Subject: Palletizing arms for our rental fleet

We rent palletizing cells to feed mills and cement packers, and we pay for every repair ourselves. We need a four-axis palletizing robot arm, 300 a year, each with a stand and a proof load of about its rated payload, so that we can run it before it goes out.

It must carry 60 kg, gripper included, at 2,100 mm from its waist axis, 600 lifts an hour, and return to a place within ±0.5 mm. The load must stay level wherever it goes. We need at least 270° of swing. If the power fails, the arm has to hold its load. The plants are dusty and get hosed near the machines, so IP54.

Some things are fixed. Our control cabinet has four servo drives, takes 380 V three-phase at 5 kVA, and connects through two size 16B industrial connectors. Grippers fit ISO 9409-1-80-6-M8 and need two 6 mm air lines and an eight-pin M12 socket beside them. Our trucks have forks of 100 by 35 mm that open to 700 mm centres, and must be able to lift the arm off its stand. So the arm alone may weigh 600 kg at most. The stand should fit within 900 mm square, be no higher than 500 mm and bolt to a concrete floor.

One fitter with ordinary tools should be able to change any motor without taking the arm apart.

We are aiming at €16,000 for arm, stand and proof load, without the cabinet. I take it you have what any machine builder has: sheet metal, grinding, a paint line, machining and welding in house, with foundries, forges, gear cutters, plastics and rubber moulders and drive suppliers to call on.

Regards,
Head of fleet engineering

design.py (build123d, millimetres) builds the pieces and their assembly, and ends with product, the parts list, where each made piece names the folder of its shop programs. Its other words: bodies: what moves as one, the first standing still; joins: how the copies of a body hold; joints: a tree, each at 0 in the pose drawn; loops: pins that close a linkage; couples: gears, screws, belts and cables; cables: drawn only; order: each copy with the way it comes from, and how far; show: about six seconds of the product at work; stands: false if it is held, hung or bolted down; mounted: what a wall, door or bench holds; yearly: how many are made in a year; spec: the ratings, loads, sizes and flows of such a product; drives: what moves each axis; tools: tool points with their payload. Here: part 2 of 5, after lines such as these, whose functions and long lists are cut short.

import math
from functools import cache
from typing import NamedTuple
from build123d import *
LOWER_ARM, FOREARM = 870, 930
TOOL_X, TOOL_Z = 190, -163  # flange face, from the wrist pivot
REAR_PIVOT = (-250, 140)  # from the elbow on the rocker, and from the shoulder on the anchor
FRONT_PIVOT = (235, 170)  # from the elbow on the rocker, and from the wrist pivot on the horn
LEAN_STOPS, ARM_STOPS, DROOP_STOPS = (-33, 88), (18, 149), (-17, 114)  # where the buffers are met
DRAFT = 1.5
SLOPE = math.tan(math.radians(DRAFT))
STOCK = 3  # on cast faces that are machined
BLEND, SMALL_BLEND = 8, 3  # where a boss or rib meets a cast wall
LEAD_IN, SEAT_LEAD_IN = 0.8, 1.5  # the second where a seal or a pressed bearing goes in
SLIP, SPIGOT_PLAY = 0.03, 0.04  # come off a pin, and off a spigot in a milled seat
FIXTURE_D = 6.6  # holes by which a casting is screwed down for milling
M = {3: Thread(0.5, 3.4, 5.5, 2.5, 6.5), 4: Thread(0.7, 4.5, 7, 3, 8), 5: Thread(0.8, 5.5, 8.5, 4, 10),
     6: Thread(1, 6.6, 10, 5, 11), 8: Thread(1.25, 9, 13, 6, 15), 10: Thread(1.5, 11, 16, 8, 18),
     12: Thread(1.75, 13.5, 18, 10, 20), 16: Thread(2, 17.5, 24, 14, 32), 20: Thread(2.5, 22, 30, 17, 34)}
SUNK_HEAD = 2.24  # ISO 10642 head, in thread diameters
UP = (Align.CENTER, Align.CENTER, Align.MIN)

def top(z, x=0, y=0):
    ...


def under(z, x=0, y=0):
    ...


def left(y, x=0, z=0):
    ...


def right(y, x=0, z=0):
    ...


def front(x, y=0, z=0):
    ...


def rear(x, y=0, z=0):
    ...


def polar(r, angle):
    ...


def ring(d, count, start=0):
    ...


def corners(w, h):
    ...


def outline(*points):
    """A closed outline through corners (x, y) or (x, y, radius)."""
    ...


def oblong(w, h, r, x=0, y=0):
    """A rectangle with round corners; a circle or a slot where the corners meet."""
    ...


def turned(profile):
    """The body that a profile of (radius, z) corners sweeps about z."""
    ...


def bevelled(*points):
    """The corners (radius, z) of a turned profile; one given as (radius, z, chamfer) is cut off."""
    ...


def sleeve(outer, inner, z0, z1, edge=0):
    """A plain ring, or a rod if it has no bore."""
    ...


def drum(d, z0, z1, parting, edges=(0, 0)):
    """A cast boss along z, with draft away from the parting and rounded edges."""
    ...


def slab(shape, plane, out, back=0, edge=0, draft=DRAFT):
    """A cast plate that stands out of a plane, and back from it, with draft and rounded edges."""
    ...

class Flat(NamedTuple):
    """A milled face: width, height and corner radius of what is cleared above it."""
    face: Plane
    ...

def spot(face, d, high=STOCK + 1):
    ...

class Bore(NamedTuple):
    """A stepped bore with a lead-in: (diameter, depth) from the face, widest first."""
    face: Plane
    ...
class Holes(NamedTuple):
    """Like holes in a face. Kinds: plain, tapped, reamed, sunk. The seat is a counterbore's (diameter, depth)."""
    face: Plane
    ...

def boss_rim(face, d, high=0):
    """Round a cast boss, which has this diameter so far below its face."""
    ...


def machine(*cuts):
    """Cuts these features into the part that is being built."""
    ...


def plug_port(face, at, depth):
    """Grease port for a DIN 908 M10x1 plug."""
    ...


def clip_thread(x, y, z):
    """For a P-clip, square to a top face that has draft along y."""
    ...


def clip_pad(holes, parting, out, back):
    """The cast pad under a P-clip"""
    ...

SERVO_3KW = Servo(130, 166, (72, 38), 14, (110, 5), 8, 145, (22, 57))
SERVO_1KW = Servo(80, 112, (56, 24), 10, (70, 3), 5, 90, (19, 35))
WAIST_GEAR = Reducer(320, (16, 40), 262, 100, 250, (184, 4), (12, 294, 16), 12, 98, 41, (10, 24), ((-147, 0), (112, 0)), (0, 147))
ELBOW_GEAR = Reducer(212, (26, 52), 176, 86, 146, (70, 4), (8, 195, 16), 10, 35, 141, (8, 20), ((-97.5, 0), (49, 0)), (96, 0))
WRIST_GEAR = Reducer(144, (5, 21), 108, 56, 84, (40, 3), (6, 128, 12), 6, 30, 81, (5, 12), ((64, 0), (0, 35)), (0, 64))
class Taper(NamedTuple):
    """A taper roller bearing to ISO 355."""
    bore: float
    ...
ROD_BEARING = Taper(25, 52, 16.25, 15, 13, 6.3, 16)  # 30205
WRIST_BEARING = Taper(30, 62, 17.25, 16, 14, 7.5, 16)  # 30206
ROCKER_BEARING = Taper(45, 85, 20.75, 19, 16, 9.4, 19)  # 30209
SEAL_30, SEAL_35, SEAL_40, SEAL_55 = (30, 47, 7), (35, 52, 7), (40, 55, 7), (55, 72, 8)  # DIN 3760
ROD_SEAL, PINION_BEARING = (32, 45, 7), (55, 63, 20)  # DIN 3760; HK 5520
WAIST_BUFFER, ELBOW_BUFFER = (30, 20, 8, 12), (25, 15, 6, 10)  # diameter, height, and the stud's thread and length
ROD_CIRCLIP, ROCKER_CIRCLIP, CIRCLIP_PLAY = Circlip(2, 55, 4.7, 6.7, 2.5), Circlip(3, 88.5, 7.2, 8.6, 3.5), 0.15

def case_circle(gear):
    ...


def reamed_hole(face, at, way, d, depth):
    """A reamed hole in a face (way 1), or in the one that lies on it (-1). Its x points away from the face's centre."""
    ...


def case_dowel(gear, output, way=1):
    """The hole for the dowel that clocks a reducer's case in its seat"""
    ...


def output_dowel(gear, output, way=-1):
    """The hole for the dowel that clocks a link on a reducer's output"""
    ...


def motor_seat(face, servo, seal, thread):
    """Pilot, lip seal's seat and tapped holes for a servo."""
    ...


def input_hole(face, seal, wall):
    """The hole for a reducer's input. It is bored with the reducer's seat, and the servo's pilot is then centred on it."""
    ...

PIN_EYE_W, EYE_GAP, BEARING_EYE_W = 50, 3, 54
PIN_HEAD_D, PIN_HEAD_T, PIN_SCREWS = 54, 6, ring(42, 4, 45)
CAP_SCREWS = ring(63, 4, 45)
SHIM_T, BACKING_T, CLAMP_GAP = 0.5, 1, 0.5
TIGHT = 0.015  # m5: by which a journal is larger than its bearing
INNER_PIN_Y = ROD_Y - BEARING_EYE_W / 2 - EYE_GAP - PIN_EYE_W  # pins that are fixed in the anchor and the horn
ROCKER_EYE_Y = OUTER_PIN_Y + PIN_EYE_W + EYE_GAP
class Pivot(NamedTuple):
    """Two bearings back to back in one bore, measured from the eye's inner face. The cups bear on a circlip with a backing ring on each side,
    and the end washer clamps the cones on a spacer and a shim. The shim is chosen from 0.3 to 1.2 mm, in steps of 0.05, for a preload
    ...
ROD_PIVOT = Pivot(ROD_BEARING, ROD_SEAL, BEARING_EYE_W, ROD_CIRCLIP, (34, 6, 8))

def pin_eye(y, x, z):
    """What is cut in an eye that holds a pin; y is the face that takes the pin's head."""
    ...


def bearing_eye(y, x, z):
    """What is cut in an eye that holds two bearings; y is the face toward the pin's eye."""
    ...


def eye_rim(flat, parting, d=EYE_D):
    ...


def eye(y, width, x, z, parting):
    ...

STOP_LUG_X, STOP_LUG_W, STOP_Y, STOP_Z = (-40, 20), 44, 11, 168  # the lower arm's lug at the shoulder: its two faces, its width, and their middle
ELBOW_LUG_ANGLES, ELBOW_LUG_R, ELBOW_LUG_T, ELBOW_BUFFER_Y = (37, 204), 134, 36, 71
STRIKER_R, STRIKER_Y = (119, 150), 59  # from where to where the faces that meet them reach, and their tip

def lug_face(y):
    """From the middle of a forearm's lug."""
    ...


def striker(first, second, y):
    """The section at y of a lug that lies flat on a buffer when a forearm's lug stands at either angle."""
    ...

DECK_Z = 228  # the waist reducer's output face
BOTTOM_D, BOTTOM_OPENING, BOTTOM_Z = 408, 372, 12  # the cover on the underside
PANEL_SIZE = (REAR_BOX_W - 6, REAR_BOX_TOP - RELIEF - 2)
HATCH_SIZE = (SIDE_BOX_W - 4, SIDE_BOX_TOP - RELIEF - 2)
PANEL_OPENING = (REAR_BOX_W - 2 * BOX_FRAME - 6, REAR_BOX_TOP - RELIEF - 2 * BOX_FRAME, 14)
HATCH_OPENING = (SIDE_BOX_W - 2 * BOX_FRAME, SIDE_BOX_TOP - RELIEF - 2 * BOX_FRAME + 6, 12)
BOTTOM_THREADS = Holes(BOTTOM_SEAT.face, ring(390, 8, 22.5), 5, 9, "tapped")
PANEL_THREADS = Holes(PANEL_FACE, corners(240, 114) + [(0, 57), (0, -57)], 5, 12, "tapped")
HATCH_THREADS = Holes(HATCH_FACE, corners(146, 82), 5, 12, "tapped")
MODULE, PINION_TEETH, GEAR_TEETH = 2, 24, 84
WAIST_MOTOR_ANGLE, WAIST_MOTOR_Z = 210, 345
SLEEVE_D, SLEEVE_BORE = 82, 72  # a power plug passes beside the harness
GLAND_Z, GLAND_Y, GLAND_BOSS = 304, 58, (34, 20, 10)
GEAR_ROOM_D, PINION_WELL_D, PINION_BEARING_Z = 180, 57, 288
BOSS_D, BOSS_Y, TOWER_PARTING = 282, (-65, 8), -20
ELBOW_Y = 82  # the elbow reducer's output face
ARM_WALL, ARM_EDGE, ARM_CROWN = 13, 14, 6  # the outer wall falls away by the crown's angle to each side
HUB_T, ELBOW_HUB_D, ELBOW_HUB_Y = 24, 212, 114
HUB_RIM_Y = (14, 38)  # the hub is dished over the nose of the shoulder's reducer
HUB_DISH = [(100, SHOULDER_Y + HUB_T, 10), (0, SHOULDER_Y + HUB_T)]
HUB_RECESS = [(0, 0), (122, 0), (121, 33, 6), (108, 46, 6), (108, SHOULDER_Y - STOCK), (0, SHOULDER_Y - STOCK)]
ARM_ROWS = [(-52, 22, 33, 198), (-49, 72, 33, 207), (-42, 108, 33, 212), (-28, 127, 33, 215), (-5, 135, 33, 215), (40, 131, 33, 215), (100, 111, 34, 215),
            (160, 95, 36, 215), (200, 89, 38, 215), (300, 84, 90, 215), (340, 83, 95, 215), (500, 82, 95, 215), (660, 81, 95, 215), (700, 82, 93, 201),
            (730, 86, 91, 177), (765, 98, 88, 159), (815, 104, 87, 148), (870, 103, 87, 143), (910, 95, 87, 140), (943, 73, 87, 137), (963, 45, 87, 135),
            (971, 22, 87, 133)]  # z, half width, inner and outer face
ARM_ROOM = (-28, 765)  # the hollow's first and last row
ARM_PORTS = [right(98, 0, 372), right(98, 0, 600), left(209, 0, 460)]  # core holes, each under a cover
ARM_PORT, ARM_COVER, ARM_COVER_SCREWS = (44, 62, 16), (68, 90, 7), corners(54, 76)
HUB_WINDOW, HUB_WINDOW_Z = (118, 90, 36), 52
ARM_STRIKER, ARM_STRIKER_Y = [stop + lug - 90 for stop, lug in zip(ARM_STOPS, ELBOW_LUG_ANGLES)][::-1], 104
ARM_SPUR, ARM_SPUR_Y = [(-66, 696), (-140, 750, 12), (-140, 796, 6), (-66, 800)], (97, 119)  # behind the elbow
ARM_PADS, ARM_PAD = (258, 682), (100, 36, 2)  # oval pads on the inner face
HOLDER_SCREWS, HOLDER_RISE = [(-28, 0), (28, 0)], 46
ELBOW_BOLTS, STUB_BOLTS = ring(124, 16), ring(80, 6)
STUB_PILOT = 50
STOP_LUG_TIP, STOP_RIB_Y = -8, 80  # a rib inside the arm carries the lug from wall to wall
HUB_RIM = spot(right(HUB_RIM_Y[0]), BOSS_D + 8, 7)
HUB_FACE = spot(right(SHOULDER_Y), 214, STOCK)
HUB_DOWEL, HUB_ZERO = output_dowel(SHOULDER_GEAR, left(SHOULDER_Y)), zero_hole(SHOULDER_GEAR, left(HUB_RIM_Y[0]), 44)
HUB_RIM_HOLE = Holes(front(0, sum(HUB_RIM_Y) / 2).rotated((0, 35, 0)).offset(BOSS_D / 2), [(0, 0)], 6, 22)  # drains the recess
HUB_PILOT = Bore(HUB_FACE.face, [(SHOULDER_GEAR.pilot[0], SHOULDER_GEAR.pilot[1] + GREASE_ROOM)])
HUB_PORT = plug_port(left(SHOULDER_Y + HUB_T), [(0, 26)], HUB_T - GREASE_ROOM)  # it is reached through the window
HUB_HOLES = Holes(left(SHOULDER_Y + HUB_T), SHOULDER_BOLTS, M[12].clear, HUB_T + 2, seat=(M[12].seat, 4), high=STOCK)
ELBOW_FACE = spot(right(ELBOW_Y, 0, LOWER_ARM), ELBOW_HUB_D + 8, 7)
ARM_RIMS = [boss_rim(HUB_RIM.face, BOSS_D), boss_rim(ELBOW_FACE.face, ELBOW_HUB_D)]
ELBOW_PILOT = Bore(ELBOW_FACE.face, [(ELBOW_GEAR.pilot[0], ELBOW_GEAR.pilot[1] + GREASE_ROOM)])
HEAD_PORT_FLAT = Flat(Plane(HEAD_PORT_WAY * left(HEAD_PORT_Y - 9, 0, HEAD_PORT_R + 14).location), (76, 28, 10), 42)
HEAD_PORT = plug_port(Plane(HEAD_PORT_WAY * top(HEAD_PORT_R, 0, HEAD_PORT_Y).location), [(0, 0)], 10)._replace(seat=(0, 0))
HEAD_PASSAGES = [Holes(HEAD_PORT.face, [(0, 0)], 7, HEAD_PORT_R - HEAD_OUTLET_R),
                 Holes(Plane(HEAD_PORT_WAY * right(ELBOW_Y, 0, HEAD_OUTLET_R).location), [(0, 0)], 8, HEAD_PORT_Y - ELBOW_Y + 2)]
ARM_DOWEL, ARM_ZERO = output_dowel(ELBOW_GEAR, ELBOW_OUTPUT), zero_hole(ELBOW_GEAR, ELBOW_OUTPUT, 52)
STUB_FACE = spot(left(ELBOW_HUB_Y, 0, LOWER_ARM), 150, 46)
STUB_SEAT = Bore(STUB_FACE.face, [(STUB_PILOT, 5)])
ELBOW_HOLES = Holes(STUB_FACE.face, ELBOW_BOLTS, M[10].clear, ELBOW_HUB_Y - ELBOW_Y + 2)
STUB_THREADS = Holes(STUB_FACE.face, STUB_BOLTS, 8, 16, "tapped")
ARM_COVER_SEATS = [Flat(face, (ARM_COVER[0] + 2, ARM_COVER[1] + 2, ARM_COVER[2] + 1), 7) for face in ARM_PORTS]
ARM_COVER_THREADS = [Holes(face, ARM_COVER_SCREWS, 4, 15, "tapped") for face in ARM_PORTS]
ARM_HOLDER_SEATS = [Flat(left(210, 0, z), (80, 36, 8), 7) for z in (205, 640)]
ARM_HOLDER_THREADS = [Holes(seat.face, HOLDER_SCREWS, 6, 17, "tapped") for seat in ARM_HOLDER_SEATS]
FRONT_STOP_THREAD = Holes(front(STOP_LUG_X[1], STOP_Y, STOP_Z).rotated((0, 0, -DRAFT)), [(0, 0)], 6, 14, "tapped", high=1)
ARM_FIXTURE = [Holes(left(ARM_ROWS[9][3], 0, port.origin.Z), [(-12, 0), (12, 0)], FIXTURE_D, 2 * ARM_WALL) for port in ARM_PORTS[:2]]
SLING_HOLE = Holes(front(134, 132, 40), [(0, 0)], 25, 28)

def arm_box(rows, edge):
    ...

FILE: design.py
def wedged_disc(d, y0, y1, z, dish=None):
    """A disc about y whose face has draft along x; its back is flat or dished."""
    with BuildPart() as disc:
        add(left(0, 0, z) * turned([(0, y0 - 5), (d / 2, y0 - 5), (d / 2, y1, 5), *(dish or [(0, y1)])]))
        fall = d * 0.011
        extrude(top(z - d) * outline((-d, y0 + fall), (0, y0 - fall), (d, y0 + fall), (d, y0 - 20), (-d, y0 - 20)), amount=2 * d, dir=(0, 0, 1), mode=Mode.SUBTRACT)
    return disc.part


def stop_lug():
    """It stands on the inner face and the hub's rim, and clears the turret's boss."""
    low, high, face, root = STOP_Z - STOP_LUG_W / 2, STOP_Z + STOP_LUG_W / 2, HUB_RIM_Y[1] - 4, HUB_RIM_Y[1] + 6
    back, ahead = [[(x + way * (STOP_LUG_TIP - STOP_Y) * SLOPE, STOP_LUG_TIP + abs(x) * SLOPE, 2), (x + way * (face - STOP_Y) * SLOPE, face, BLEND), (x + way * 12, root)]
                   for x, way in zip(STOP_LUG_X, (-1, 1))]
    side = outline((-20, low), (HUB_RIM_Y[0] + 4, low, 3), (HUB_RIM_Y[0] + 4, low - 22), (root + 4, low - 22), (root + 4, high + 16), (face, high, BLEND), (-20, high))
    with BuildPart() as lug:
        extrude(top(low - 22) * outline((0, STOP_LUG_TIP), *ahead, *back[::-1]), amount=2 * STOP_LUG_W, dir=(0, 0, 1))
        add(slab(side, front(0), 60, 60), mode=Mode.INTERSECT)
        fillet([edge for edge in lug.edges(Select.NEW) if edge.center().Y < HUB_RIM_Y[0]], 2)
    return lug.part


def arm_spur():
    inner, outer = ARM_SPUR_Y
    with BuildPart() as spur:
        extrude(right(outer) * outline(*ARM_SPUR), amount=outer - inner, dir=(0, -1, 0))
        add(slab(oblong(outer - inner, 160, 3), rear(ARM_SPUR[0][0], (inner + outer) / 2, 750), 80), mode=Mode.INTERSECT)
    return spur.part


def arm_pads():
    w, h, high = ARM_PAD
    with BuildPart() as pads:
        with BuildSketch(left(0)):
            with Locations(*[(0, z) for z in ARM_PADS]):
                Ellipse(w / 2, h / 2)
        extrude(amount=110)
        add(arm_box([(z, half, inner - high, outer) for z, half, inner, outer in ARM_ROWS], ARM_EDGE), mode=Mode.INTERSECT)
    return pads.part


@cache
def lower_arm_skin():
    with BuildPart() as arm:
        add(arm_box(ARM_ROWS, ARM_EDGE))
        add(wedged_disc(BOSS_D, HUB_RIM_Y[0] - 2.5, HUB_RIM_Y[1], 0, HUB_DISH))
        fillet(arm.edges(Select.NEW), SMALL_BLEND)
        add(wedged_disc(ELBOW_HUB_D, ELBOW_Y - 2.5, ELBOW_Y + 12, LOWER_ARM))
        fillet(arm.edges(Select.NEW), SMALL_BLEND)
        add(slab(striker(*ARM_STRIKER, ARM_STRIKER_Y), right(ARM_STRIKER_Y, 0, LOWER_ARM), ARM_STRIKER_Y - STRIKER_Y, 12, edge=2))
        fillet(arm.edges(Select.NEW), SMALL_BLEND)
        add(arm_spur())
        fillet(arm.edges(Select.NEW), SMALL_BLEND)
        add([stop_lug(), arm_pads()])
    return arm.part


@cache
def lower_arm_room():
    with BuildPart() as room:
        add(arm_box([(z, half - ARM_WALL, inner + ARM_WALL, outer - ARM_WALL - 2)
                     for z, half, inner, outer in ARM_ROWS if ARM_ROOM[0] <= z <= ARM_ROOM[1]], 8))
        for face in ARM_PORTS:
            extrude(face.offset(-30) * oblong(*ARM_PORT), amount=75, dir=face.z_dir)
        extrude(left(150, 0, HUB_WINDOW_Z) * oblong(*HUB_WINDOW), amount=100, dir=(0, 1, 0))
        add(wedged_disc(BOSS_D, 0, HUB_RIM_Y[1], 0, HUB_DISH), mode=Mode.SUBTRACT)
        add(slab(oblong(260, STOP_LUG_W + 20, 20), left(HUB_RIM_Y[1], 0, STOP_Z - 4), STOP_RIB_Y - HUB_RIM_Y[1], edge=4, draft=15), mode=Mode.SUBTRACT)
    return room.part


def hub_recess():
    return left(0) * turned(HUB_RECESS)


def make_lower_arm():
    with BuildPart() as arm:
        add(lower_arm_skin())
        add([lower_arm_room(), hub_recess()], mode=Mode.SUBTRACT)
        machine(HUB_RIM, HUB_DOWEL, HUB_ZERO, HUB_RIM_HOLE, ARM_DOWEL, ARM_ZERO, HUB_PORT, HEAD_PORT_FLAT, HEAD_PORT, *HEAD_PASSAGES)
        machine(HUB_FACE, HUB_PILOT, HUB_HOLES, ELBOW_FACE, ELBOW_PILOT, STUB_FACE, STUB_SEAT, ELBOW_HOLES, STUB_THREADS)
        machine(*ARM_COVER_SEATS, *ARM_COVER_THREADS, *ARM_HOLDER_SEATS, *ARM_HOLDER_THREADS, FRONT_STOP_THREAD, SLING_HOLE, *ARM_FIXTURE)
        machine(*ARM_RIMS)
    return arm.part


# ---------------------------------------------------------------- forearm: x runs from elbow to wrist
FOREARM_ROWS = [(0, 108, -108), (155, 90, -80), (310, 79, -61), (465, 69, -50), (620, 58, -42), (775, 47, -36), (FOREARM, 36, -33)]  # x, top, bottom
FOREARM_HALF_W = (58, 39)  # at the elbow and at the wrist
FOREARM_WALL, FOREARM_ROOM = 13, (112, 868)
FOREARM_HUB_D, FOREARM_HUB_Y, ELBOW_MOTOR_Y = 232, (-61, ELBOW_Y - 4), -40
WRIST_EYE_D, WRIST_EYE_W = 80, 84
FOREARM_PANEL = [(180, 62, 14), (180, -50, 14), (465, -30, 900), (835, -16, 12), (835, 24, 12)]
PANEL_DEPTH = 3.5
FOREARM_WINDOW, HARNESS_HOLE, WRIST_CABLE_X = (425, 8), (222, 3), 515
CABLE_PORT, HARNESS_PORT = (78, 52, 26), right(-50, *HARNESS_HOLE)
WRIST_CABLE_PORT = top(64, WRIST_CABLE_X).rotated((0, 4, 0))
FOREARM_PAD, FOREARM_PAD_W = (60, 16, 3, 702, 49), 56  # on top
FOREARM_SIDE = right(PANEL_DEPTH - FOREARM_HALF_W[0]).rotated((0, 0, math.degrees(math.atan2(FOREARM_HALF_W[0] - FOREARM_HALF_W[1], FOREARM))))
ELBOW_ROOM_Y, WRIST_PIN_D = -11, 42
LIFTING_LUG = [(14, 100), (20, 146, 6), (64, 146, 6), (84, 80)]


def forearm_half_w(x):
    return FOREARM_HALF_W[0] + (FOREARM_HALF_W[1] - FOREARM_HALF_W[0]) * x / FOREARM


ELBOW_BORE = Bore(left(FOREARM_HUB_Y[1]), [(ELBOW_GEAR.flange + 2, 48), (ELBOW_GEAR.body, 86)], (ELBOW_GEAR.body,))
ELBOW_DOWEL, ELBOW_INPUT = case_dowel(ELBOW_GEAR, left(ELBOW_Y)), input_hole(left(ELBOW_ROOM_Y), SEAL_35, 20)
ELBOW_THREADS = Holes(left(ELBOW_Y - ELBOW_GEAR.faces[1]), case_circle(ELBOW_GEAR), 8, 22, "tapped")
ELBOW_MOTOR_PAD = spot(right(ELBOW_MOTOR_Y), 176, 24)
ELBOW_MOTOR_BORE, ELBOW_MOTOR_THREADS = motor_seat(ELBOW_MOTOR_PAD.face, SERVO_3KW, SEAL_35, 14)
ELBOW_PORTS = plug_port(ELBOW_MOTOR_PAD.face, [(0, 77), (0, -77)], 34)
WRIST_EYE_FACES = [spot(left(WRIST_EYE_W / 2, FOREARM), WRIST_EYE_D + 4), spot(right(-WRIST_EYE_W / 2, FOREARM), WRIST_EYE_D + 4)]
WRIST_PIN_BORE = Bore(WRIST_EYE_FACES[0].face, [(WRIST_PIN_D, WRIST_EYE_W + STOCK)])
WRIST_SET_SCREW = Holes(under(-WRIST_EYE_D / 2, FOREARM), [(0, 0)], 8, 24, "tapped")
FOREARM_HOLDER_SEAT = Flat(right(-53, 122, 48).rotated((0, -50, 0)), (80, 36, 8), 10)
FOREARM_HOLDER_THREADS = Holes(FOREARM_HOLDER_SEAT.face, HOLDER_SCREWS, 6, 16, "tapped")
FOREARM_CLIP_THREAD = clip_thread(592, 13, 65)
HARNESS_FLANGE_SCREWS = [(x, side * z) for x, z in ((-10, 33), (36, 24)) for side in (1, -1)]
HARNESS_FLANGE_THREADS = Holes(FOREARM_SIDE.shift_origin(FOREARM_SIDE.from_local_coords((*HARNESS_HOLE, 0))), HARNESS_FLANGE_SCREWS, 4, 11, "tapped")
FOREARM_FIXTURE = [Holes(left(FOREARM_HALF_W[0], *HARNESS_HOLE), [(-24, 0), (24, 0)], FIXTURE_D, 2 * FOREARM_WALL),
                   *(Holes(face, [(0, -14), (0, 14)], FIXTURE_D, WRIST_EYE_W / 2) for face in (left(WRIST_EYE_W / 2, FOREARM - 54), right(-WRIST_EYE_W / 2, FOREARM - 54)))]
LIFTING_THREAD = Holes(top(146, 42, -8), [(0, 0)], 12, 22, "tapped", high=1)
ELBOW_BUFFER_SEATS = [Holes(Plane(Rot(0, -angle, 0) * Plane((ELBOW_LUG_R, ELBOW_BUFFER_Y, way * lug_face(ELBOW_BUFFER_Y)), z_dir=(0, SLOPE, way)).location),
                            [(0, 0)], ELBOW_BUFFER[2], ELBOW_BUFFER[3] + 1, "tapped", high=1) for angle in ELBOW_LUG_ANGLES for way in (-1, 1)]


def forearm_body(inset):
    with BuildPart() as body:
        sections = []
        for x, upper, lower in FOREARM_ROWS:
            y, upper, lower = forearm_half_w(x) - inset, upper - inset, lower + inset
            r, fall = (6 if inset else 11), y * SLOPE
            sections.append(front(x) * outline((0, lower), (y, lower + fall, r), (y, upper - fall, r), (0, upper), (-y, upper - fall, r), (-y, lower + fall, r)))
        loft(sections)
    return body.part


@cache
def forearm_skin():
    with BuildPart() as forearm:
        add(forearm_body(0))
        add(slab(outline(*FOREARM_PANEL), FOREARM_SIDE, PANEL_DEPTH + 2, draft=-35), mode=Mode.SUBTRACT)
        add(left(0) * drum(FOREARM_HUB_D, *FOREARM_HUB_Y, 0, (10, 3)))
        fillet(forearm.edges(Select.NEW), BLEND)
        add(right(ELBOW_MOTOR_Y - STOCK) * turned([(0, 0), (82, 0, 4), (85, 30), (0, 30)]), mode=Mode.SUBTRACT)
        add(left(0, FOREARM) * drum(WRIST_EYE_D, -WRIST_EYE_W / 2 - STOCK, WRIST_EYE_W / 2 + STOCK, 0))
        fillet(forearm.edges(Select.NEW), BLEND)
        add(slab(outline(*LIFTING_LUG), right(0), 28, 12, edge=4))
        fillet(forearm.edges(Select.NEW), SMALL_BLEND)
        add([slab(oblong(*FOREARM_PAD), right(0), FOREARM_PAD_W / 2, FOREARM_PAD_W / 2, edge=2), clip_pad(FOREARM_CLIP_THREAD, 0, 4, 33)])
        lug = slab(oblong(45, ELBOW_LUG_T, 5, ELBOW_LUG_R - 4), right(0), 0, ELBOW_BUFFER_Y + ELBOW_BUFFER[0] / 2 + 0.5)
        lug -= left(FOREARM_HUB_Y[1] - 6) * turned([(0, 0), (ELBOW_HUB_D / 2, 0), (ELBOW_HUB_D / 2 + 14, 14), (0, 14)])  # clear of the lower arm's hub
        add([Rot(0, -angle, 0) * lug for angle in ELBOW_LUG_ANGLES])
    return forearm.part


@cache
def forearm_rooms():
    """The hollow with its windows, and the reducer's room."""
    with BuildPart() as hollow:
        add(forearm_body(FOREARM_WALL))
        split(bisect_by=front(FOREARM_ROOM[0] + 20))
        split(bisect_by=rear(FOREARM_ROOM[1]))
        extrude(right(90, *FOREARM_WINDOW) * oblong(88, 40, 16), amount=180, dir=(0, -1, 0))
        for face in (HARNESS_PORT, WRIST_CABLE_PORT):
            extrude(face * oblong(*CABLE_PORT), amount=30, both=True)
    return hollow.part, left(0) * turned([(0, -80), (17, -80), (17, ELBOW_ROOM_Y), (84, ELBOW_ROOM_Y, 4), (84, 34), (103, 34), (103, 120), (0, 120)])


def make_forearm():
    with BuildPart() as forearm:
        add(forearm_skin())
        add(forearm_rooms(), mode=Mode.SUBTRACT)
        machine(ELBOW_BORE, ELBOW_THREADS, ELBOW_MOTOR_PAD, ELBOW_MOTOR_BORE, ELBOW_MOTOR_THREADS, ELBOW_PORTS)
        machine(ELBOW_DOWEL, ELBOW_INPUT, FOREARM_CLIP_THREAD, HARNESS_FLANGE_THREADS)
        machine(*WRIST_EYE_FACES, WRIST_PIN_BORE, WRIST_SET_SCREW, FOREARM_HOLDER_SEAT, FOREARM_HOLDER_THREADS, LIFTING_THREAD, *ELBOW_BUFFER_SEATS, *FOREARM_FIXTURE)
    return forearm.part


# ---------------------------------------------------------------- rocker
ROCKER_Y, ROCKER_T = 183, 34
ROCKER_HUB_D, ROCKER_HUB_Y, ROCKER_HUB_W = 132, 150, 66
ROCKER_SIDE = [(-256, 114), (-134, 92, 80), (-74, 38, 40), (-58, -20), (44, -42), (252, 148), (222, 198), (10, 112, 520), (-244, 168)]
ROCKER_POCKETS = [[(-200, 136, 5), (-198, 114, 5), (-130, 102, 90), (-84, 62, 8), (-62, 62, 8), (-62, 112, 8)],
                  [(-46, 70, 6), (-10, 82, 60), (34, 76, 6), (34, 116, 6), (-46, 112, 6)],
                  [(50, 64, 8), (76, 8, 8), (196, 118, 6), (180, 158, 6), (50, 120, 8)]]
ROCKER_CAP_SCREWS = ring(104, 6)
ROCKER_PAD = (128, 178)  # carries a harness holder

ROCKER_PIVOT = Pivot(ROCKER_BEARING, SEAL_55, ROCKER_HUB_W, ROCKER_CIRCLIP, (54, 7, 10))
# A horn reaches over the lower arm's head to the forearm's buffers, and keeps the upper rod 19 degrees short of its dead centre
ROCKER_STRIKER, ROCKER_STRIKER_Y = [lug - stop for lug, stop in zip(ELBOW_LUG_ANGLES, DROOP_STOPS)], 88
HORN_FOOT = [(66, 98, 8), (82, 137, 8), (16, 159, 8), (4, 118, 8)]

ROCKER_HUB_FACE = left(ROCKER_HUB_Y + ROCKER_HUB_W)
ROCKER_HUB = [spot(ROCKER_HUB_FACE, ROCKER_HUB_D + 6), ROCKER_PIVOT.bore(ROCKER_HUB_FACE), Holes(ROCKER_HUB_FACE, ROCKER_CAP_SCREWS, 6, 12, "tapped"),
              spot(right(ROCKER_HUB_Y), ROCKER_HUB_D + 6), ROCKER_PIVOT.groove(ROCKER_HUB_FACE)]
ROCKER_EYES = [bearing_eye(ROCKER_EYE_Y, *pivot) for pivot in (REAR_PIVOT, FRONT_PIVOT)]
ROCKER_OUTER_RIM = eye_rim(ROCKER_HUB[0], ROCKER_Y, ROCKER_HUB_D)  # those of the eyes lie under their caps
ROCKER_INNER_RIMS = [eye_rim(ROCKER_HUB[3], ROCKER_Y, ROCKER_HUB_D), *(eye_rim(cuts[3], ROCKER_Y) for cuts in ROCKER_EYES)]
ROCKER_FIXTURE = Holes(right(ROCKER_Y - ROCKER_T / 2), [(-150, 117), (-12, 96), (84, 34), (150, 112)], FIXTURE_D, ROCKER_T)
ROCKER_HOLDER_THREADS = Holes(top(ROCKER_PAD[1], ROCKER_PAD[0], ROCKER_Y), HOLDER_SCREWS, 6, 12, "tapped", high=1)


def rocker_horn():
    foot, neck = outline(*HORN_FOOT), striker(*ROCKER_STRIKER, ROCKER_STRIKER_Y)
    with BuildPart() as horn:
        loft([right(ROCKER_Y) * foot, right(ROCKER_STRIKER_Y) * neck])
        add([slab(foot, right(ROCKER_Y), 0, 9, edge=4, draft=15), slab(neck, right(ROCKER_STRIKER_Y), ROCKER_STRIKER_Y - STRIKER_Y, edge=2)])
    return horn.part


@cache
def rocker_skin():
    with BuildPart() as rocker:
        add(slab(outline(*ROCKER_SIDE), right(ROCKER_Y), ROCKER_T / 2, ROCKER_T / 2, edge=5))
        add(rocker_horn())
        fillet(rocker.edges(Select.NEW), SMALL_BLEND)
        for pocket in ROCKER_POCKETS:
            add(slab(outline(*pocket), right(ROCKER_Y + ROCKER_T / 2), 12, edge=3, draft=5), mode=Mode.SUBTRACT)
        add(slab(outline((80, 132), (88, ROCKER_PAD[1], 4), (178, ROCKER_PAD[1]), (178, 164)), right(ROCKER_Y), 15, 15))
        fillet(rocker.edges(Select.NEW), BLEND)
        add(left(0) * drum(ROCKER_HUB_D, ROCKER_HUB_Y - STOCK, ROCKER_HUB_Y + ROCKER_HUB_W + STOCK, ROCKER_Y))
        fillet(rocker.edges(Select.NEW), BLEND)
        for pivot in (REAR_PIVOT, FRONT_PIVOT):
            add(eye(ROCKER_EYE_Y, BEARING_EYE_W, *pivot, ROCKER_Y))
            fillet(rocker.edges(Select.NEW), BLEND)
    return rocker.part


def make_rocker():
    with BuildPart() as rocker:
        add(rocker_skin())
        machine(*ROCKER_HUB, *ROCKER_EYES[0], *ROCKER_EYES[1], ROCKER_HOLDER_THREADS, ROCKER_FIXTURE)
        machine(ROCKER_OUTER_RIM, *ROCKER_INNER_RIMS)
    return rocker.part


# ---------------------------------------------------------------- levelling rods, each about its own middle plane
REAR_ROD_BOW, REAR_ROD_SECTION, REAR_ROD_BAYS = 110, (50, 36), 5
UPPER_ROD_SECTION, UPPER_ROD_BAYS = (38, 32), 4
ROD_RIBS, ROD_BOSS = (0.068, 0.877), (18, 2.5)  # where the bays begin and how far they go, in lengths; the boss on each cross rib
REAR_ROD_PATH = Edge.make_three_point_arc((0, 0), (-REAR_ROD_BOW, LOWER_ARM / 2), (0, LOWER_ARM))
UPPER_ROD_PATH = Edge.make_line((0, 0), (FOREARM, 0))
REAR_ROD_EYES = [bearing_eye(-BEARING_EYE_W / 2, 0, 0), pin_eye(-PIN_EYE_W / 2, 0, LOWER_ARM)]
UPPER_ROD_EYES = [bearing_eye(-BEARING_EYE_W / 2, FOREARM, 0), pin_eye(-PIN_EYE_W / 2, 0, 0)]


def rod_rims(bearing, pin):
    """The fourth lies under the bearing's cap."""
    return [eye_rim(flat, 0) for flat in (pin[3], pin[0], bearing[3])]


def cross_ribs(bays):
    return [ROD_RIBS[0] + ROD_RIBS[1] * k / bays for k in range(bays)]


def rod_shank(path, section, bays, depth):
    """An I-beam along a path, with cross ribs between its bays."""
    high, wide = section

    def band(start, end, width):
        with BuildSketch() as shape:
            SlotArc(path.trim(start, end), width)
        return shape.sketch

    with BuildPart() as shank:
        add(slab(band(0, 1, high), right(0), wide / 2, wide / 2, edge=3))
        half_rib = (high / 2 + 4) / path.length
        for start in cross_ribs(bays):
            bay = band(start + half_rib, start + ROD_RIBS[1] / bays - half_rib, high - 15)
            add(slab(bay, right(wide / 2), depth, edge=3, draft=8), mode=Mode.SUBTRACT)
            add(slab(bay, right(-wide / 2), 0, depth, edge=3, draft=8), mode=Mode.SUBTRACT)
            (x, z, _), end = path @ start, wide / 2 + ROD_BOSS[1]
            add(left(0, x, z) * drum(ROD_BOSS[0], -end, end, 0, (2, 2)))
    return shank.part


@cache
def rear_rod_skin():
    with BuildPart() as rod:
        add(rod_shank(REAR_ROD_PATH, REAR_ROD_SECTION, REAR_ROD_BAYS, 9))
        add(eye(-BEARING_EYE_W / 2, BEARING_EYE_W, 0, 0, 0))
        fillet(rod.edges(Select.NEW), BLEND)
        add(eye(-PIN_EYE_W / 2, PIN_EYE_W, 0, LOWER_ARM, 0))
        fillet(rod.edges(Select.NEW), BLEND)
    return rod.part


def make_rear_rod():
    with BuildPart() as rod:
        add(rear_rod_skin())
        machine(*REAR_ROD_EYES[0], *REAR_ROD_EYES[1])
        machine(*rod_rims(*REAR_ROD_EYES))
    return rod.part


@cache
def upper_rod_skin():
    with BuildPart() as rod:
        add(rod_shank(UPPER_ROD_PATH, UPPER_ROD_SECTION, UPPER_ROD_BAYS, 10))
        add(eye(-PIN_EYE_W / 2, PIN_EYE_W, 0, 0, 0))
        fillet(rod.edges(Select.NEW), BLEND)
        add(eye(-BEARING_EYE_W / 2, BEARING_EYE_W, FOREARM, 0, 0))
        fillet(rod.edges(Select.NEW), BLEND)
    return rod.part


def make_upper_rod():
    with BuildPart() as rod:
        add(upper_rod_skin())
        machine(*UPPER_ROD_EYES[0], *UPPER_ROD_EYES[1])
        machine(*rod_rims(*UPPER_ROD_EYES))
    return rod.part


# ---------------------------------------------------------------- wrist housing
CUP_D, CUP_WALL, CUP_Z, CUP_FLOOR, CUP_RIM = 166, 11, -48, 18, 18
CHEEK_BOSS_D, CHEEK_BOSS_Y = 88, (WRIST_EYE_W / 2 + 3, 95)
CUP_FRONT = [(-90, CUP_Z - STOCK), (-90, CUP_RIM), (8, CUP_RIM, 45), (CHEEK_BOSS_Y[0], 96, 90), (CHEEK_BOSS_Y[0], 150), (90, 146), (90, CUP_Z - STOCK)]
CHEEK_SEAL_Y, WRIST_COLLAR = CHEEK_BOSS_Y[0] + 4, (48, 5)
RIGHT_CHEEK = [(0, 34), (70, CUP_RIM, 120), (150, CUP_RIM), (150, CUP_Z + 1), (100, CUP_Z + 1, 100), (0, -34)]
LEFT_CHEEK = [(0, 36), (90, 36, 150), (212, 176), (252, 160), (244, CUP_Z + 1), (100, CUP_Z + 1, 100), (0, -34)]
CHEEK_WINDOW = [(52, -6, 5), (178, -14, 10), (178, 92, 8), (108, 16, 120)]
HOUSING_SPIGOT = 112
WRIST_CAP_SCREWS = ring(74, 4, 45)

CUP_SOLE = spot(under(CUP_Z, TOOL_X), CUP_D + 8, 6)
CUP_BORE = Bore(CUP_SOLE.face, [(HOUSING_SPIGOT, CUP_FLOOR + 2)])
CUP_THREADS = Holes(CUP_SOLE.face, case_circle(WRIST_GEAR), 6, CUP_FLOOR + 3, "tapped")
CUP_DOWEL = reamed_hole(CUP_SOLE.face, WRIST_GEAR.dowels[0], 1, WRIST_GEAR.dowel[0], WRIST_GEAR.dowel[1] / 2 + 1)
WRIST_CLIP_THREAD = clip_thread(60, 58, 50)
# The drain's lowest line is level with the motor's foot. It runs between two of the reducer's screws
CUP_DRAIN = Holes(front(TOOL_X, 0, CUP_Z + CUP_FLOOR - 2).rotated((0, 0, -30)).offset(CUP_D / 2), [(0, 0)], 8, 30, high=1)
CUP_SIDE_THREADS = Holes(right(0, TOOL_X, -18).rotated((0, 0, -13)).offset(CUP_D / 2), [(0, -12), (0, 12)], 5, 6, "tapped")  # spare, for a gripper's fittings
CHEEK_FACES = [spot(left(CHEEK_BOSS_Y[1]), CHEEK_BOSS_D + 6), spot(right(-CHEEK_BOSS_Y[1]), CHEEK_BOSS_D + 6)]
CHEEK_STEPS = [(WRIST_BEARING.outside, CHEEK_SEAL_Y + SEAL_40[2] + 2), (SEAL_40[1], CHEEK_SEAL_Y), (WRIST_COLLAR[0] + 2, CHEEK_BOSS_Y[0] - 2)]  # down to these y
CHEEK_BORES = [Bore(flat.face, [(d, CHEEK_BOSS_Y[1] - y) for d, y in CHEEK_STEPS], (SEAL_40[1],)) for flat in CHEEK_FACES]
CHEEK_THREADS = [Holes(flat.face, WRIST_CAP_SCREWS, 4, 10, "tapped") for flat in CHEEK_FACES]
HORN_EYE = pin_eye(INNER_PIN_Y, *FRONT_PIVOT)
SOLE_RIM, HORN_RIMS = boss_rim(CUP_SOLE.face, CUP_D), [eye_rim(flat, CHEEK_BOSS_Y[0]) for flat in HORN_EYE[::-3]]
BRACKET_THREADS = Holes(right(-63, 96, -14), [(0, -14), (0, 14)], 5, 12, "tapped")
WRIST_FIXTURE = [Holes(left(CUP_D / 2), [(-70, -20), (-215, 105)], FIXTURE_D, 48), Holes(right(-CUP_D / 2), [(70, -20)], FIXTURE_D, 48)]


@cache
def wrist_skin():
    inner, outer = CHEEK_BOSS_Y
    with BuildPart() as wrist:
        with Locations((TOOL_X, 0, CUP_Z - STOCK)):
            Cylinder(CUP_D / 2, 220, align=UP)
        extrude(front(0) * outline(*CUP_FRONT), amount=300, dir=(1, 0, 0), mode=Mode.INTERSECT)
        add(slab(outline((90, CUP_RIM - 1), (178, CUP_RIM - 1), (178, 200), (90, 200)), right(0), 0, 100, draft=-DRAFT), mode=Mode.SUBTRACT)
        add(slab(outline(*LEFT_CHEEK), right(inner), 0, 27, edge=4))
        add(slab(outline(*CHEEK_WINDOW), right(inner - 5), 0, 60, draft=-DRAFT), mode=Mode.SUBTRACT)
        add(clip_pad(WRIST_CLIP_THREAD, inner, 0, 26))
        add(slab(outline(*RIGHT_CHEEK), right(-inner), 18, edge=3))
        extrude(top(CUP_Z + 2) * oblong(50, 2 * inner + 12, 4, 117), amount=12, dir=(0, 0, 1))  # web between the cheeks
        add(eye(INNER_PIN_Y, PIN_EYE_W, *FRONT_PIVOT, inner))
        for face in (left(0), right(0)):
            add(face * drum(CHEEK_BOSS_D + 1, inner, outer + STOCK, 0))
    return wrist.part


@cache
def wrist_rooms():
    """The inside of the cup, and the cored holes of both cheeks and of the horn."""
    floor, hole, r = CUP_Z + CUP_FLOOR, HOUSING_SPIGOT / 2 - STOCK, CUP_D / 2 - CUP_WALL
    cup = top(0, TOOL_X) * turned([(0, CUP_Z - 10), (hole, CUP_Z - 10), (hole, floor), (r, floor, 3), (r, 60), (54, 124), (0, 124)])
    (seat, step), (inner, outer), neck = CHEEK_STEPS[0], CHEEK_BOSS_Y, CHEEK_STEPS[-1][0] / 2 - STOCK
    cheek = turned([(0, inner), (neck, inner), (neck, step + STOCK), (seat / 2 - STOCK, step + STOCK), (seat / 2 - STOCK - 2, outer + 40), (0, outer + 40)])
    return cup, left(0) * cheek, right(0) * cheek, left(0, *FRONT_PIVOT) * drum(ROD_SEAL[0] - 5, 15, outer + 25, inner)


def make_wrist_housing():
    with BuildPart() as wrist:
        add(wrist_skin())
        add(wrist_rooms(), mode=Mode.SUBTRACT)
        machine(CUP_SOLE, CUP_BORE, CUP_THREADS, CUP_DOWEL, *CHEEK_FACES, *CHEEK_BORES, *CHEEK_THREADS, *HORN_EYE, *WRIST_FIXTURE)
        machine(BRACKET_THREADS, WRIST_CLIP_THREAD, CUP_SIDE_THREADS, CUP_DRAIN, SOLE_RIM, *HORN_RIMS)
    return wrist.part


# ---------------------------------------------------------------- pins, washers and caps of the passive pivots
CAP_SPIGOT, CAP_RIM = 6.5, 4
PRESS_FIT = 0.03  # of the wrist pin in the forearm


def end_washer(d, thick, thread):
    hole, rim = M[thread].clear / 2, SUNK_HEAD * thread / 2
    return bevelled((hole, 0), (d / 2, 0, 0.5), (d / 2, thick, 0.5), (rim, thick), (hole, thick + hole - rim))


class Cap(NamedTuple):
    d: float
    thick: float
    bearing: Taper
    spigot: float
    screws: list
    thread: int

    @property
    def profile(self):
        r = self.bearing.outside / 2 - 2 * SLIP
        return bevelled((0, 0), (r - CAP_RIM, 0), (r - CAP_RIM, -self.spigot), (r, -self.spigot, 0.5), (r, 0), (self.d / 2, 0, 0.3),
                        (self.d / 2, self.thick, LEAD_IN), (0, self.thick))

    @property
    def holes(self):
        return Holes(top(self.thick), self.screws, self.thread, self.thick + 0.5, "sunk")


WRIST_SHOULDER = 68  # of the wrist pin, each side of the middle
WRIST_CUP_BACK = WRIST_SHOULDER + WRIST_BEARING.width
ROD_CAP = Cap(75, 4, ROD_BEARING, CAP_SPIGOT, CAP_SCREWS, 4)
ROCKER_CAP = Cap(122, 6, ROCKER_BEARING, CAP_SPIGOT, ROCKER_CAP_SCREWS, 6)
WRIST_CAP = Cap(86, 4, WRIST_BEARING, CHEEK_BOSS_Y[1] - WRIST_CUP_BACK - SHIM_T, WRIST_CAP_SCREWS, 4)

ROD_PIN = bevelled((0, 0), (PIN_HEAD_D / 2, 0, 0.5), (PIN_HEAD_D / 2, PIN_HEAD_T, 0.6), ((ROD_SEAL[0] - SLIP) / 2, PIN_HEAD_T), *ROD_PIVOT.shank(PIN_EYE_W + EYE_GAP))
ROD_PIN_HOLES = Holes(under(0), PIN_SCREWS, 4, PIN_HEAD_T + 0.5, "sunk")
ROD_PIN_PULLER = Holes(under(0), [(0, 0)], 8, 14, "tapped")
ROD_PIN_THREAD = Holes(top(ROD_PIN[-1][1]), [(0, 0)], ROD_PIVOT.washer[2], 18, "tapped")
STUB_FLANGE_D, STUB_FLANGE_T = 100, 14
STUB_SHAFT = bevelled((0, -4), ((STUB_PILOT - SPIGOT_PLAY) / 2, -4, LEAD_IN), ((STUB_PILOT - SPIGOT_PLAY) / 2, 0), (STUB_FLANGE_D / 2, 0, LEAD_IN), (STUB_FLANGE_D / 2, STUB_FLANGE_T, LEAD_IN),
                      (SEAL_55[0] / 2 + 3, STUB_FLANGE_T), ((SEAL_55[0] - SLIP) / 2, STUB_FLANGE_T + 3), *ROCKER_PIVOT.shank(ROCKER_HUB_Y - ELBOW_HUB_Y))
STUB_HOLES = Holes(top(STUB_FLANGE_T), STUB_BOLTS, M[8].clear, STUB_FLANGE_T + 0.5)
STUB_END_THREAD = Holes(top(STUB_SHAFT[-1][1]), [(0, 0)], ROCKER_PIVOT.washer[2], 22, "tapped")
# The wrist pin is pressed in up to its collar. It bears at both ends of the eye, and the set screw stands in the relief between them
WRIST_PIN_SEAT, WRIST_PIN_RELIEF = WRIST_PIN_D + PRESS_FIT, (WRIST_PIN_D - 2, 17)  # the relief's diameter and half length
WRIST_PIN_END = [(0, WRIST_SHOULDER + WRIST_BEARING.cone), ((WRIST_BEARING.bore + TIGHT) / 2, WRIST_SHOULDER + WRIST_BEARING.cone, LEAD_IN),
                 ((WRIST_BEARING.bore + TIGHT) / 2, WRIST_SHOULDER), ((SEAL_40[0] - SLIP) / 2, WRIST_SHOULDER, 1)]
WRIST_PIN = bevelled(*[(r, -z, *cut) for r, z, *cut in WRIST_PIN_END], ((SEAL_40[0] - SLIP) / 2, -WRIST_EYE_W / 2), (WRIST_PIN_SEAT / 2, 3 - WRIST_EYE_W / 2),
                     (WRIST_PIN_SEAT / 2, WRIST_EYE_W / 2), (WRIST_COLLAR[0] / 2, WRIST_EYE_W / 2, 0.5), (WRIST_COLLAR[0] / 2, WRIST_EYE_W / 2 + WRIST_COLLAR[1], 0.5),
                     ((SEAL_40[0] - SLIP) / 2, WRIST_EYE_W / 2 + WRIST_COLLAR[1]), *WRIST_PIN_END[::-1])
PULLER_THREAD = Holes(top(WRIST_PIN[-1][1]), [(0, 0)], 12, 16, "tapped")


def turning(profile, *cuts):
    with BuildPart() as piece:
        revolve(Plane.XZ * outline(*profile), axis=Axis.Z)
        machine(*cuts)
    return piece.part


def make_rod_pin():
    return turning(ROD_PIN, ROD_PIN_HOLES, ROD_PIN_THREAD, ROD_PIN_PULLER)


def make_painted_rod_pin():
    return turning(ROD_PIN, ROD_PIN_HOLES, ROD_PIN_THREAD)


def make_stub_shaft():
    return turning(STUB_SHAFT, STUB_HOLES, STUB_END_THREAD)


def make_wrist_pin():
    d, half = WRIST_PIN_RELIEF
    with BuildPart() as pin:
        add(turning(WRIST_PIN, PULLER_THREAD))
        add(sleeve(WRIST_COLLAR[0], d, -half, half), mode=Mode.SUBTRACT)
    return pin.part


def make_rod_spacer():
    return turning(ROD_PIVOT.spacer)


def make_rocker_spacer():
    return turning(ROCKER_PIVOT.spacer)


def make_rod_washer():
    return turning(end_washer(*ROD_PIVOT.washer))


def make_rocker_washer():
    return turning(end_washer(*ROCKER_PIVOT.washer))


def make_rod_cap():
    return turning(ROD_CAP.profile, ROD_CAP.holes)


def make_rocker_cap():
    return turning(ROCKER_CAP.profile, ROCKER_CAP.holes)


def make_wrist_cap():
    return turning(WRIST_CAP.profile, WRIST_CAP.holes)


# ---------------------------------------------------------------- the waist's spur stage and cable sleeve
GEAR_Z, GEAR_W, PINION_W = 246, 22, 24
PRESSURE_ANGLE, BACKLASH = 20, 0.08
GEAR_BORE, GEAR_SPIGOT_H, INPUT_FLANGE_D, INPUT_BORE = 96, 6, 124, 85
GEAR_WEB = 15  # the screws' heads lie in a recess above it
GEAR_HOLES = Holes(top(GEAR_WEB), ring(112, 8), M[6].clear, GEAR_WEB + 0.5)
CENTRE_GEAR = bevelled((GEAR_BORE / 2, 0, LEAD_IN), (MODULE * (GEAR_TEETH + 2) / 2, 0, 0.5), (MODULE * (GEAR_TEETH + 2) / 2, GEAR_W, 0.5),
                       (INPUT_FLANGE_D / 2 + 2, GEAR_W, LEAD_IN), (INPUT_FLANGE_D / 2 + 2, GEAR_WEB, 1), (GEAR_BORE / 2, GEAR_WEB, LEAD_IN))
KEY_W, KEY_L, SHAFT_KEYWAY, HUB_KEYWAY = 6, 25, 3.5, 2.8  # DIN 6885
SHAFT_SHOULDER = 1  # stands out of a servo's pilot
PINION_L = WAIST_MOTOR_Z - SERVO_3KW.pilot[1] - SHAFT_SHOULDER - GEAR_Z
PINION_SEAT = WAIST_MOTOR_Z - SERVO_3KW.shaft[1] - 2 - GEAR_Z  # of the end washer
PINION_WASHER = (30, 6, 8)  # diameter, thickness, thread
PINION_NECK, PINION_CONE, PINION_HUB_Z, PINION_RECESS = 42, 5, PINION_BEARING_Z - GEAR_Z, PINION_WASHER[0] + 0.5
PINION = bevelled((PINION_RECESS / 2, 0, 0.5), (MODULE * (PINION_TEETH + 2) / 2, 0, 0.5), (MODULE * (PINION_TEETH + 2) / 2, PINION_W), (PINION_NECK / 2, PINION_W),
                  (PINION_NECK / 2, PINION_HUB_Z - PINION_CONE), (SEAL_55[0] / 2, PINION_HUB_Z), (SEAL_55[0] / 2, PINION_L, 0.5), (SERVO_3KW.shaft[0] / 2, PINION_L, LEAD_IN),
                  (SERVO_3KW.shaft[0] / 2, PINION_SEAT), (PINION_RECESS / 2, PINION_SEAT))
SLEEVE_Z, SLEEVE_FLANGE_D, SLEEVE_FLANGE_T = DECK_Z - WAIST_GEAR.length, 116, 8
SLEEVE_L, GROMMET_SEAT_D, GROMMET_SEAT = GLAND_Z - SLEEVE_Z - 0.5, 78, 8
CORD, GROOVE_W, GROOVE_DEPTH = 3, 4, 2.5  # O-rings
SLEEVE_RINGS = (4, 156)
SLEEVE_HOLES = Holes(under(-SLEEVE_FLANGE_T), ring(100, 4), M[6].clear, SLEEVE_FLANGE_T + 0.5)
CABLE_SLEEVE = bevelled((SLEEVE_BORE / 2, -SLEEVE_FLANGE_T, 2), (SLEEVE_FLANGE_D / 2, -SLEEVE_FLANGE_T, 0.5), (SLEEVE_FLANGE_D / 2, 0, 0.5), (SLEEVE_D / 2 - 2 * SLIP, 0),
                        (SLEEVE_D / 2 - 2 * SLIP, SLEEVE_L, LEAD_IN), (GROMMET_SEAT_D / 2, SLEEVE_L, LEAD_IN), (GROMMET_SEAT_D / 2, SLEEVE_L - GROMMET_SEAT),
                        (SLEEVE_BORE / 2, SLEEVE_L - GROMMET_SEAT, 0.5))


def tooth_gaps(teeth):
    """The gaps between involute teeth, with a tooth on the x axis."""
    pitch = MODULE * teeth / 2
    base, root = pitch * math.cos(math.radians(PRESSURE_ANGLE)), pitch - 1.25 * MODULE

    def flank(r, side):
        roll = math.acos(min(base / r, 1))
        half = math.pi / 2 / teeth + BACKLASH / 2 / pitch + math.tan(roll) - roll - math.tan(math.radians(PRESSURE_ANGLE)) + math.radians(PRESSURE_ANGLE)
        return polar(r, side * math.degrees(half))

    with BuildSketch() as gap:
        with BuildLine():
            for side in (1, -1):
                ThreePointArc(flank(pitch - 0.75 * MODULE, side), flank(pitch, side), flank(pitch + 1.1 * MODULE, side))
                Line(flank(pitch - 0.75 * MODULE, side), (root, flank(pitch - 0.75 * MODULE, side)[1] - side * 0.08 * MODULE))
            Line(*[(root, flank(pitch - 0.75 * MODULE, side)[1] - side * 0.08 * MODULE) for side in (1, -1)])
            Line(*[flank(pitch + 1.1 * MODULE, side) for side in (1, -1)])
        make_face()
        fillet(gap.vertices().group_by(Axis.X)[0], 0.25 * MODULE)
    return [Rot(0, 0, 360 * (k + 0.5) / teeth) * gap.sketch.face() for k in range(teeth)]


def keyway(shaft, z0, z1):
    """The slot for the key in a hub."""
    with BuildPart() as slot:
        with Locations((0, 0, z0)):
            Box(shaft / 2 + HUB_KEYWAY, KEY_W, z1 - z0, align=(Align.MIN, Align.CENTER, Align.MIN))
    return slot.part


def make_centre_gear():
    with BuildPart() as gear:
        add(turned(CENTRE_GEAR))
        extrude(tooth_gaps(GEAR_TEETH), amount=GEAR_W, dir=(0, 0, 1), mode=Mode.SUBTRACT)
        machine(GEAR_HOLES)
    return gear.part


def make_pinion():
    with BuildPart() as pinion:
        add(turned(PINION))
        extrude(tooth_gaps(PINION_TEETH), amount=PINION_W, dir=(0, 0, 1), mode=Mode.SUBTRACT)
        add(keyway(SERVO_3KW.shaft[0], PINION_SEAT, PINION_L), mode=Mode.SUBTRACT)
    return pinion.part


def make_pinion_washer():
    return turning(end_washer(*PINION_WASHER))


def make_cable_sleeve():
    with BuildPart() as tube:
        add(turned(CABLE_SLEEVE))
        for z in SLEEVE_RINGS:
            add(sleeve(SLEEVE_D + 1, SLEEVE_D - 2 * GROOVE_DEPTH, z - GROOVE_W / 2, z + GROOVE_W / 2), mode=Mode.SUBTRACT)
        machine(SLEEVE_HOLES)
    return tube.part


# ---------------------------------------------------------------- the flange axis: gear housing and tool flange
FLANGE_T, FLANGE_D, WRIST_MOTOR_Z = 30, 100, -36
WRIST_OUTPUT_Z = TOOL_Z + FLANGE_T
HOUSING_FOOT = WRIST_OUTPUT_Z + WRIST_GEAR.faces[1]
HOUSING_SEAT, HOUSING_ROOM = HOUSING_FOOT + 37, -58
HOUSING_BAND_D, HOUSING_BAND_Z = 148, -77
HOUSING_PILOT, HOUSING_SEAL = WRIST_MOTOR_Z - SERVO_1KW.pilot[1] - 1, WRIST_MOTOR_Z - SERVO_1KW.pilot[1] - 2 - SEAL_30[2]
GEAR_HOUSING = bevelled((WRIST_GEAR.body / 2, HOUSING_FOOT, SEAT_LEAD_IN), (WRIST_GEAR.flange / 2, HOUSING_FOOT, LEAD_IN), (WRIST_GEAR.flange / 2, HOUSING_BAND_Z),
                        (HOUSING_BAND_D / 2, HOUSING_BAND_Z, 1), (HOUSING_BAND_D / 2, CUP_Z, 1),
                        ((HOUSING_SPIGOT - SPIGOT_PLAY) / 2, CUP_Z), ((HOUSING_SPIGOT - SPIGOT_PLAY) / 2, WRIST_MOTOR_Z, LEAD_IN), (SERVO_1KW.pilot[0] / 2, WRIST_MOTOR_Z, LEAD_IN),
                        (SERVO_1KW.pilot[0] / 2, HOUSING_PILOT), (SEAL_30[1] / 2, HOUSING_PILOT, SEAT_LEAD_IN), (SEAL_30[1] / 2, HOUSING_SEAL), (SEAL_30[0] / 2 + 3, HOUSING_SEAL),
                        (SEAL_30[0] / 2 + 3, HOUSING_ROOM), (WRIST_GEAR.body / 2 - 3, HOUSING_ROOM), (WRIST_GEAR.body / 2 - 3, HOUSING_SEAT), (WRIST_GEAR.body / 2, HOUSING_SEAT))
HOUSING_HOLES = Holes(top(CUP_Z), case_circle(WRIST_GEAR), M[6].clear, CUP_Z - HOUSING_FOOT + 0.5)
HOUSING_THREADS = Holes(top(WRIST_MOTOR_Z), ring(SERVO_1KW.circle, 4, 45), SERVO_1KW.screw, 12, "tapped")
HOUSING_PORT = plug_port(rear(-HOUSING_BAND_D / 2, 0, -66), [(0, 0)], 26)
HOUSING_DOWELS = [reamed_hole(under(CUP_Z), WRIST_GEAR.dowels[0], -1, CUP_DOWEL.d, CUP_DOWEL.depth), case_dowel(WRIST_GEAR, under(WRIST_OUTPUT_Z))]
NOTCH_Z, NOTCH_H, NOTCH_D, NOTCH_FLOOR = -104, 7, 32, 66
WRIST_BOLTS = ring(66, 12, 15)
TOOL_RECESS_D, TOOL_RECESS, TOOL_CIRCLE = 50, 6, 80  # ISO 9409-1-80-6-M8
FLANGE_PILOT = WRIST_GEAR.pilot[1] + 1  # depth of its seat
TOOL_FLANGE = bevelled((0, TOOL_RECESS), (TOOL_RECESS_D / 2, TOOL_RECESS), (TOOL_RECESS_D / 2, 0, 0.5), (FLANGE_D / 2, 0, 1), (FLANGE_D / 2, FLANGE_T, 1),
                       (WRIST_GEAR.pilot[0] / 2, FLANGE_T, LEAD_IN), (WRIST_GEAR.pilot[0] / 2, FLANGE_T - FLANGE_PILOT), (0, FLANGE_T - FLANGE_PILOT))
FLANGE_HOLES = Holes(under(0), WRIST_BOLTS, M[6].clear, FLANGE_T + 0.5, seat=(M[6].seat, 12))
FLANGE_DOWEL = output_dowel(WRIST_GEAR, under(FLANGE_T))
FLANGE_PORT = plug_port(under(TOOL_RECESS), [(0, 0)], 22)._replace(seat=(16, 4))  # the old grease leaves here, below the reducer
TOOL_THREADS = Holes(under(0), ring(TOOL_CIRCLE, 6), 8, 16, "tapped")
TOOL_PINS = [Holes(under(0), [(0, side * TOOL_CIRCLE / 2)], d, 10, "reamed") for side, d in ((1, 8), (-1, 6))]


def make_gear_housing():
    with BuildPart() as housing:
        add(turned(GEAR_HOUSING))
        with Locations(top(NOTCH_Z)):
            with PolarLocations(NOTCH_FLOOR + NOTCH_D / 2, len(HOUSING_HOLES.at), 180 / len(HOUSING_HOLES.at)):
                Cylinder(NOTCH_D / 2, NOTCH_H, align=UP, mode=Mode.SUBTRACT)
        machine(HOUSING_HOLES, HOUSING_THREADS, HOUSING_PORT, *HOUSING_DOWELS)
    return housing.part


def make_tool_flange():
    return turning(TOOL_FLANGE, FLANGE_HOLES, FLANGE_DOWEL, FLANGE_PORT, TOOL_THREADS, *TOOL_PINS)


# ---------------------------------------------------------------- covers, gaskets and the battery board
PANEL_T, COVER_T = 4, 2
GASKET_T, GASKET_GAP, SPACER_D = 3, 2, 10  # closed-cell foam, squeezed down to a steel spacer at each screw
SOCKET_GASKET_T, SOCKET_GAP = 2, 1.7  # solid rubber
PANEL_SOCKETS, SOCKET_CUTOUT, SOCKET_SCREWS = [(-45, 29), (-45, -29)], (86, 35, 3), corners(103, 32)  # size 16B
PANEL_UNIONS, UNION_THREAD, EARTH_AT = [(45, 23), (80, 23)], 16, (62, -23)
SOCKET_THREADS = Holes(top(PANEL_T), [(x + u, y + v) for x, y in PANEL_SOCKETS for u, v in SOCKET_SCREWS], 4, PANEL_T + 1.5, "tapped")
BOARD_SIZE, BOARD_T, BOARD_SCREWS = (100, 54, 3), 1.6, corners(90, 44)
STANDOFF_D, STANDOFF_L, STANDOFF_THREAD, STANDOFF_FLANGE = 5, 8, 5, (6.5, 1)
HARNESS_D, GROMMET_T, GROMMET_SLIT, GROMMET_WALL = 32, 10, 0.4, 4
WAIST_CABLES = [(HARNESS_D, 9, 9), (12, -19, 6), (7, -12, 22), (12, 4, -21), (7, -13, -17)]  # diameter and place in the sleeve
GLAND_T, GLAND_W, GLAND_OPENING, GLAND_SPLIT, GROMMET_SQUEEZE = 6, 88, 68, 0.6, 2  # the last on the grommet's diameter
CABLE_BRACKET, CABLE_BRACKET_AT = (40, 126, 4), (20, -36)  # width, length and thickness; its place on the panel
BASE_CLIP_THREAD = Holes(top(CABLE_BRACKET[2]), [(9, CABLE_BRACKET[1] - 13)], 6, CABLE_BRACKET[2] + 2, "tapped")
BOARD_HOLE, BOARD_PLUG_X, CELL_X, CELL_PEGS = 3.2, 38, -17, [(23.2, -6), (-23.2, 6)]  # the cell holder stands on two pegs


def plate(shape, thick, *openings):
    """A flat piece cut from sheet."""
    with BuildPart() as piece:
        with BuildSketch():
            add(shape)
            for opening in openings:
                add(opening, mode=Mode.SUBTRACT)
        extrude(amount=thick)
    return piece.part


def rounds(d, points):
    return [oblong(d, d, d / 2, x, y) for x, y in points]


def make_connector_panel():
    with BuildPart() as panel:
        add(plate(oblong(*PANEL_SIZE, 6), PANEL_T, *rounds(M[5].clear, PANEL_THREADS.at), *rounds(UNION_THREAD + 0.2, PANEL_UNIONS),
                  *[oblong(*SOCKET_CUTOUT, x, y) for x, y in PANEL_SOCKETS]))
        machine(SOCKET_THREADS)
    return panel.part


def make_panel_gasket():
    return plate(oblong(*PANEL_SIZE, 6), GASKET_T, oblong(*PANEL_OPENING), *rounds(SPACER_D, PANEL_THREADS.at))


def make_socket_gasket():
    return plate(oblong(*SOCKET_FLANGE), SOCKET_GASKET_T, oblong(*SOCKET_CUTOUT), *rounds(M[4].clear, SOCKET_SCREWS))


def make_side_cover():
    return plate(oblong(*HATCH_SIZE, 6), COVER_T, *rounds(M[5].clear, HATCH_THREADS.at))

def make_side_gasket():
    return plate(oblong(*HATCH_SIZE, 6), GASKET_T, oblong(*HATCH_OPENING), *rounds(SPACER_D, HATCH_THREADS.at))


def make_bottom_cover():
    return plate(oblong(BOTTOM_D, BOTTOM_D, BOTTOM_D / 2), COVER_T, *rounds(M[5].clear, BOTTOM_THREADS.at))


def make_bottom_gasket():
    return plate(oblong(BOTTOM_D, BOTTOM_D, BOTTOM_D / 2), GASKET_T, *rounds(BOTTOM_OPENING, [(0, 0)]), *rounds(SPACER_D, BOTTOM_THREADS.at))


def make_sleeve_grommet():
    """It closes the cable sleeve round the harness and the four cables of waist and shoulder. Each goes in through a slit.
    It lies on a shoulder, where sleeve and gland plate squeeze it shut and onto the cables"""
    d = GROMMET_SEAT_D + GROMMET_SQUEEZE
    slits = [Pos(x, y) * Rot(0, 0, math.degrees(math.atan2(y, x))) * Rectangle(d, GROMMET_SLIT, align=(Align.MIN, Align.CENTER)) for _, x, y in WAIST_CABLES]
    return plate(oblong(d, d, d / 2), GROMMET_T, *[oblong(size, size, size / 2, x, y) for size, x, y in WAIST_CABLES], *slits)
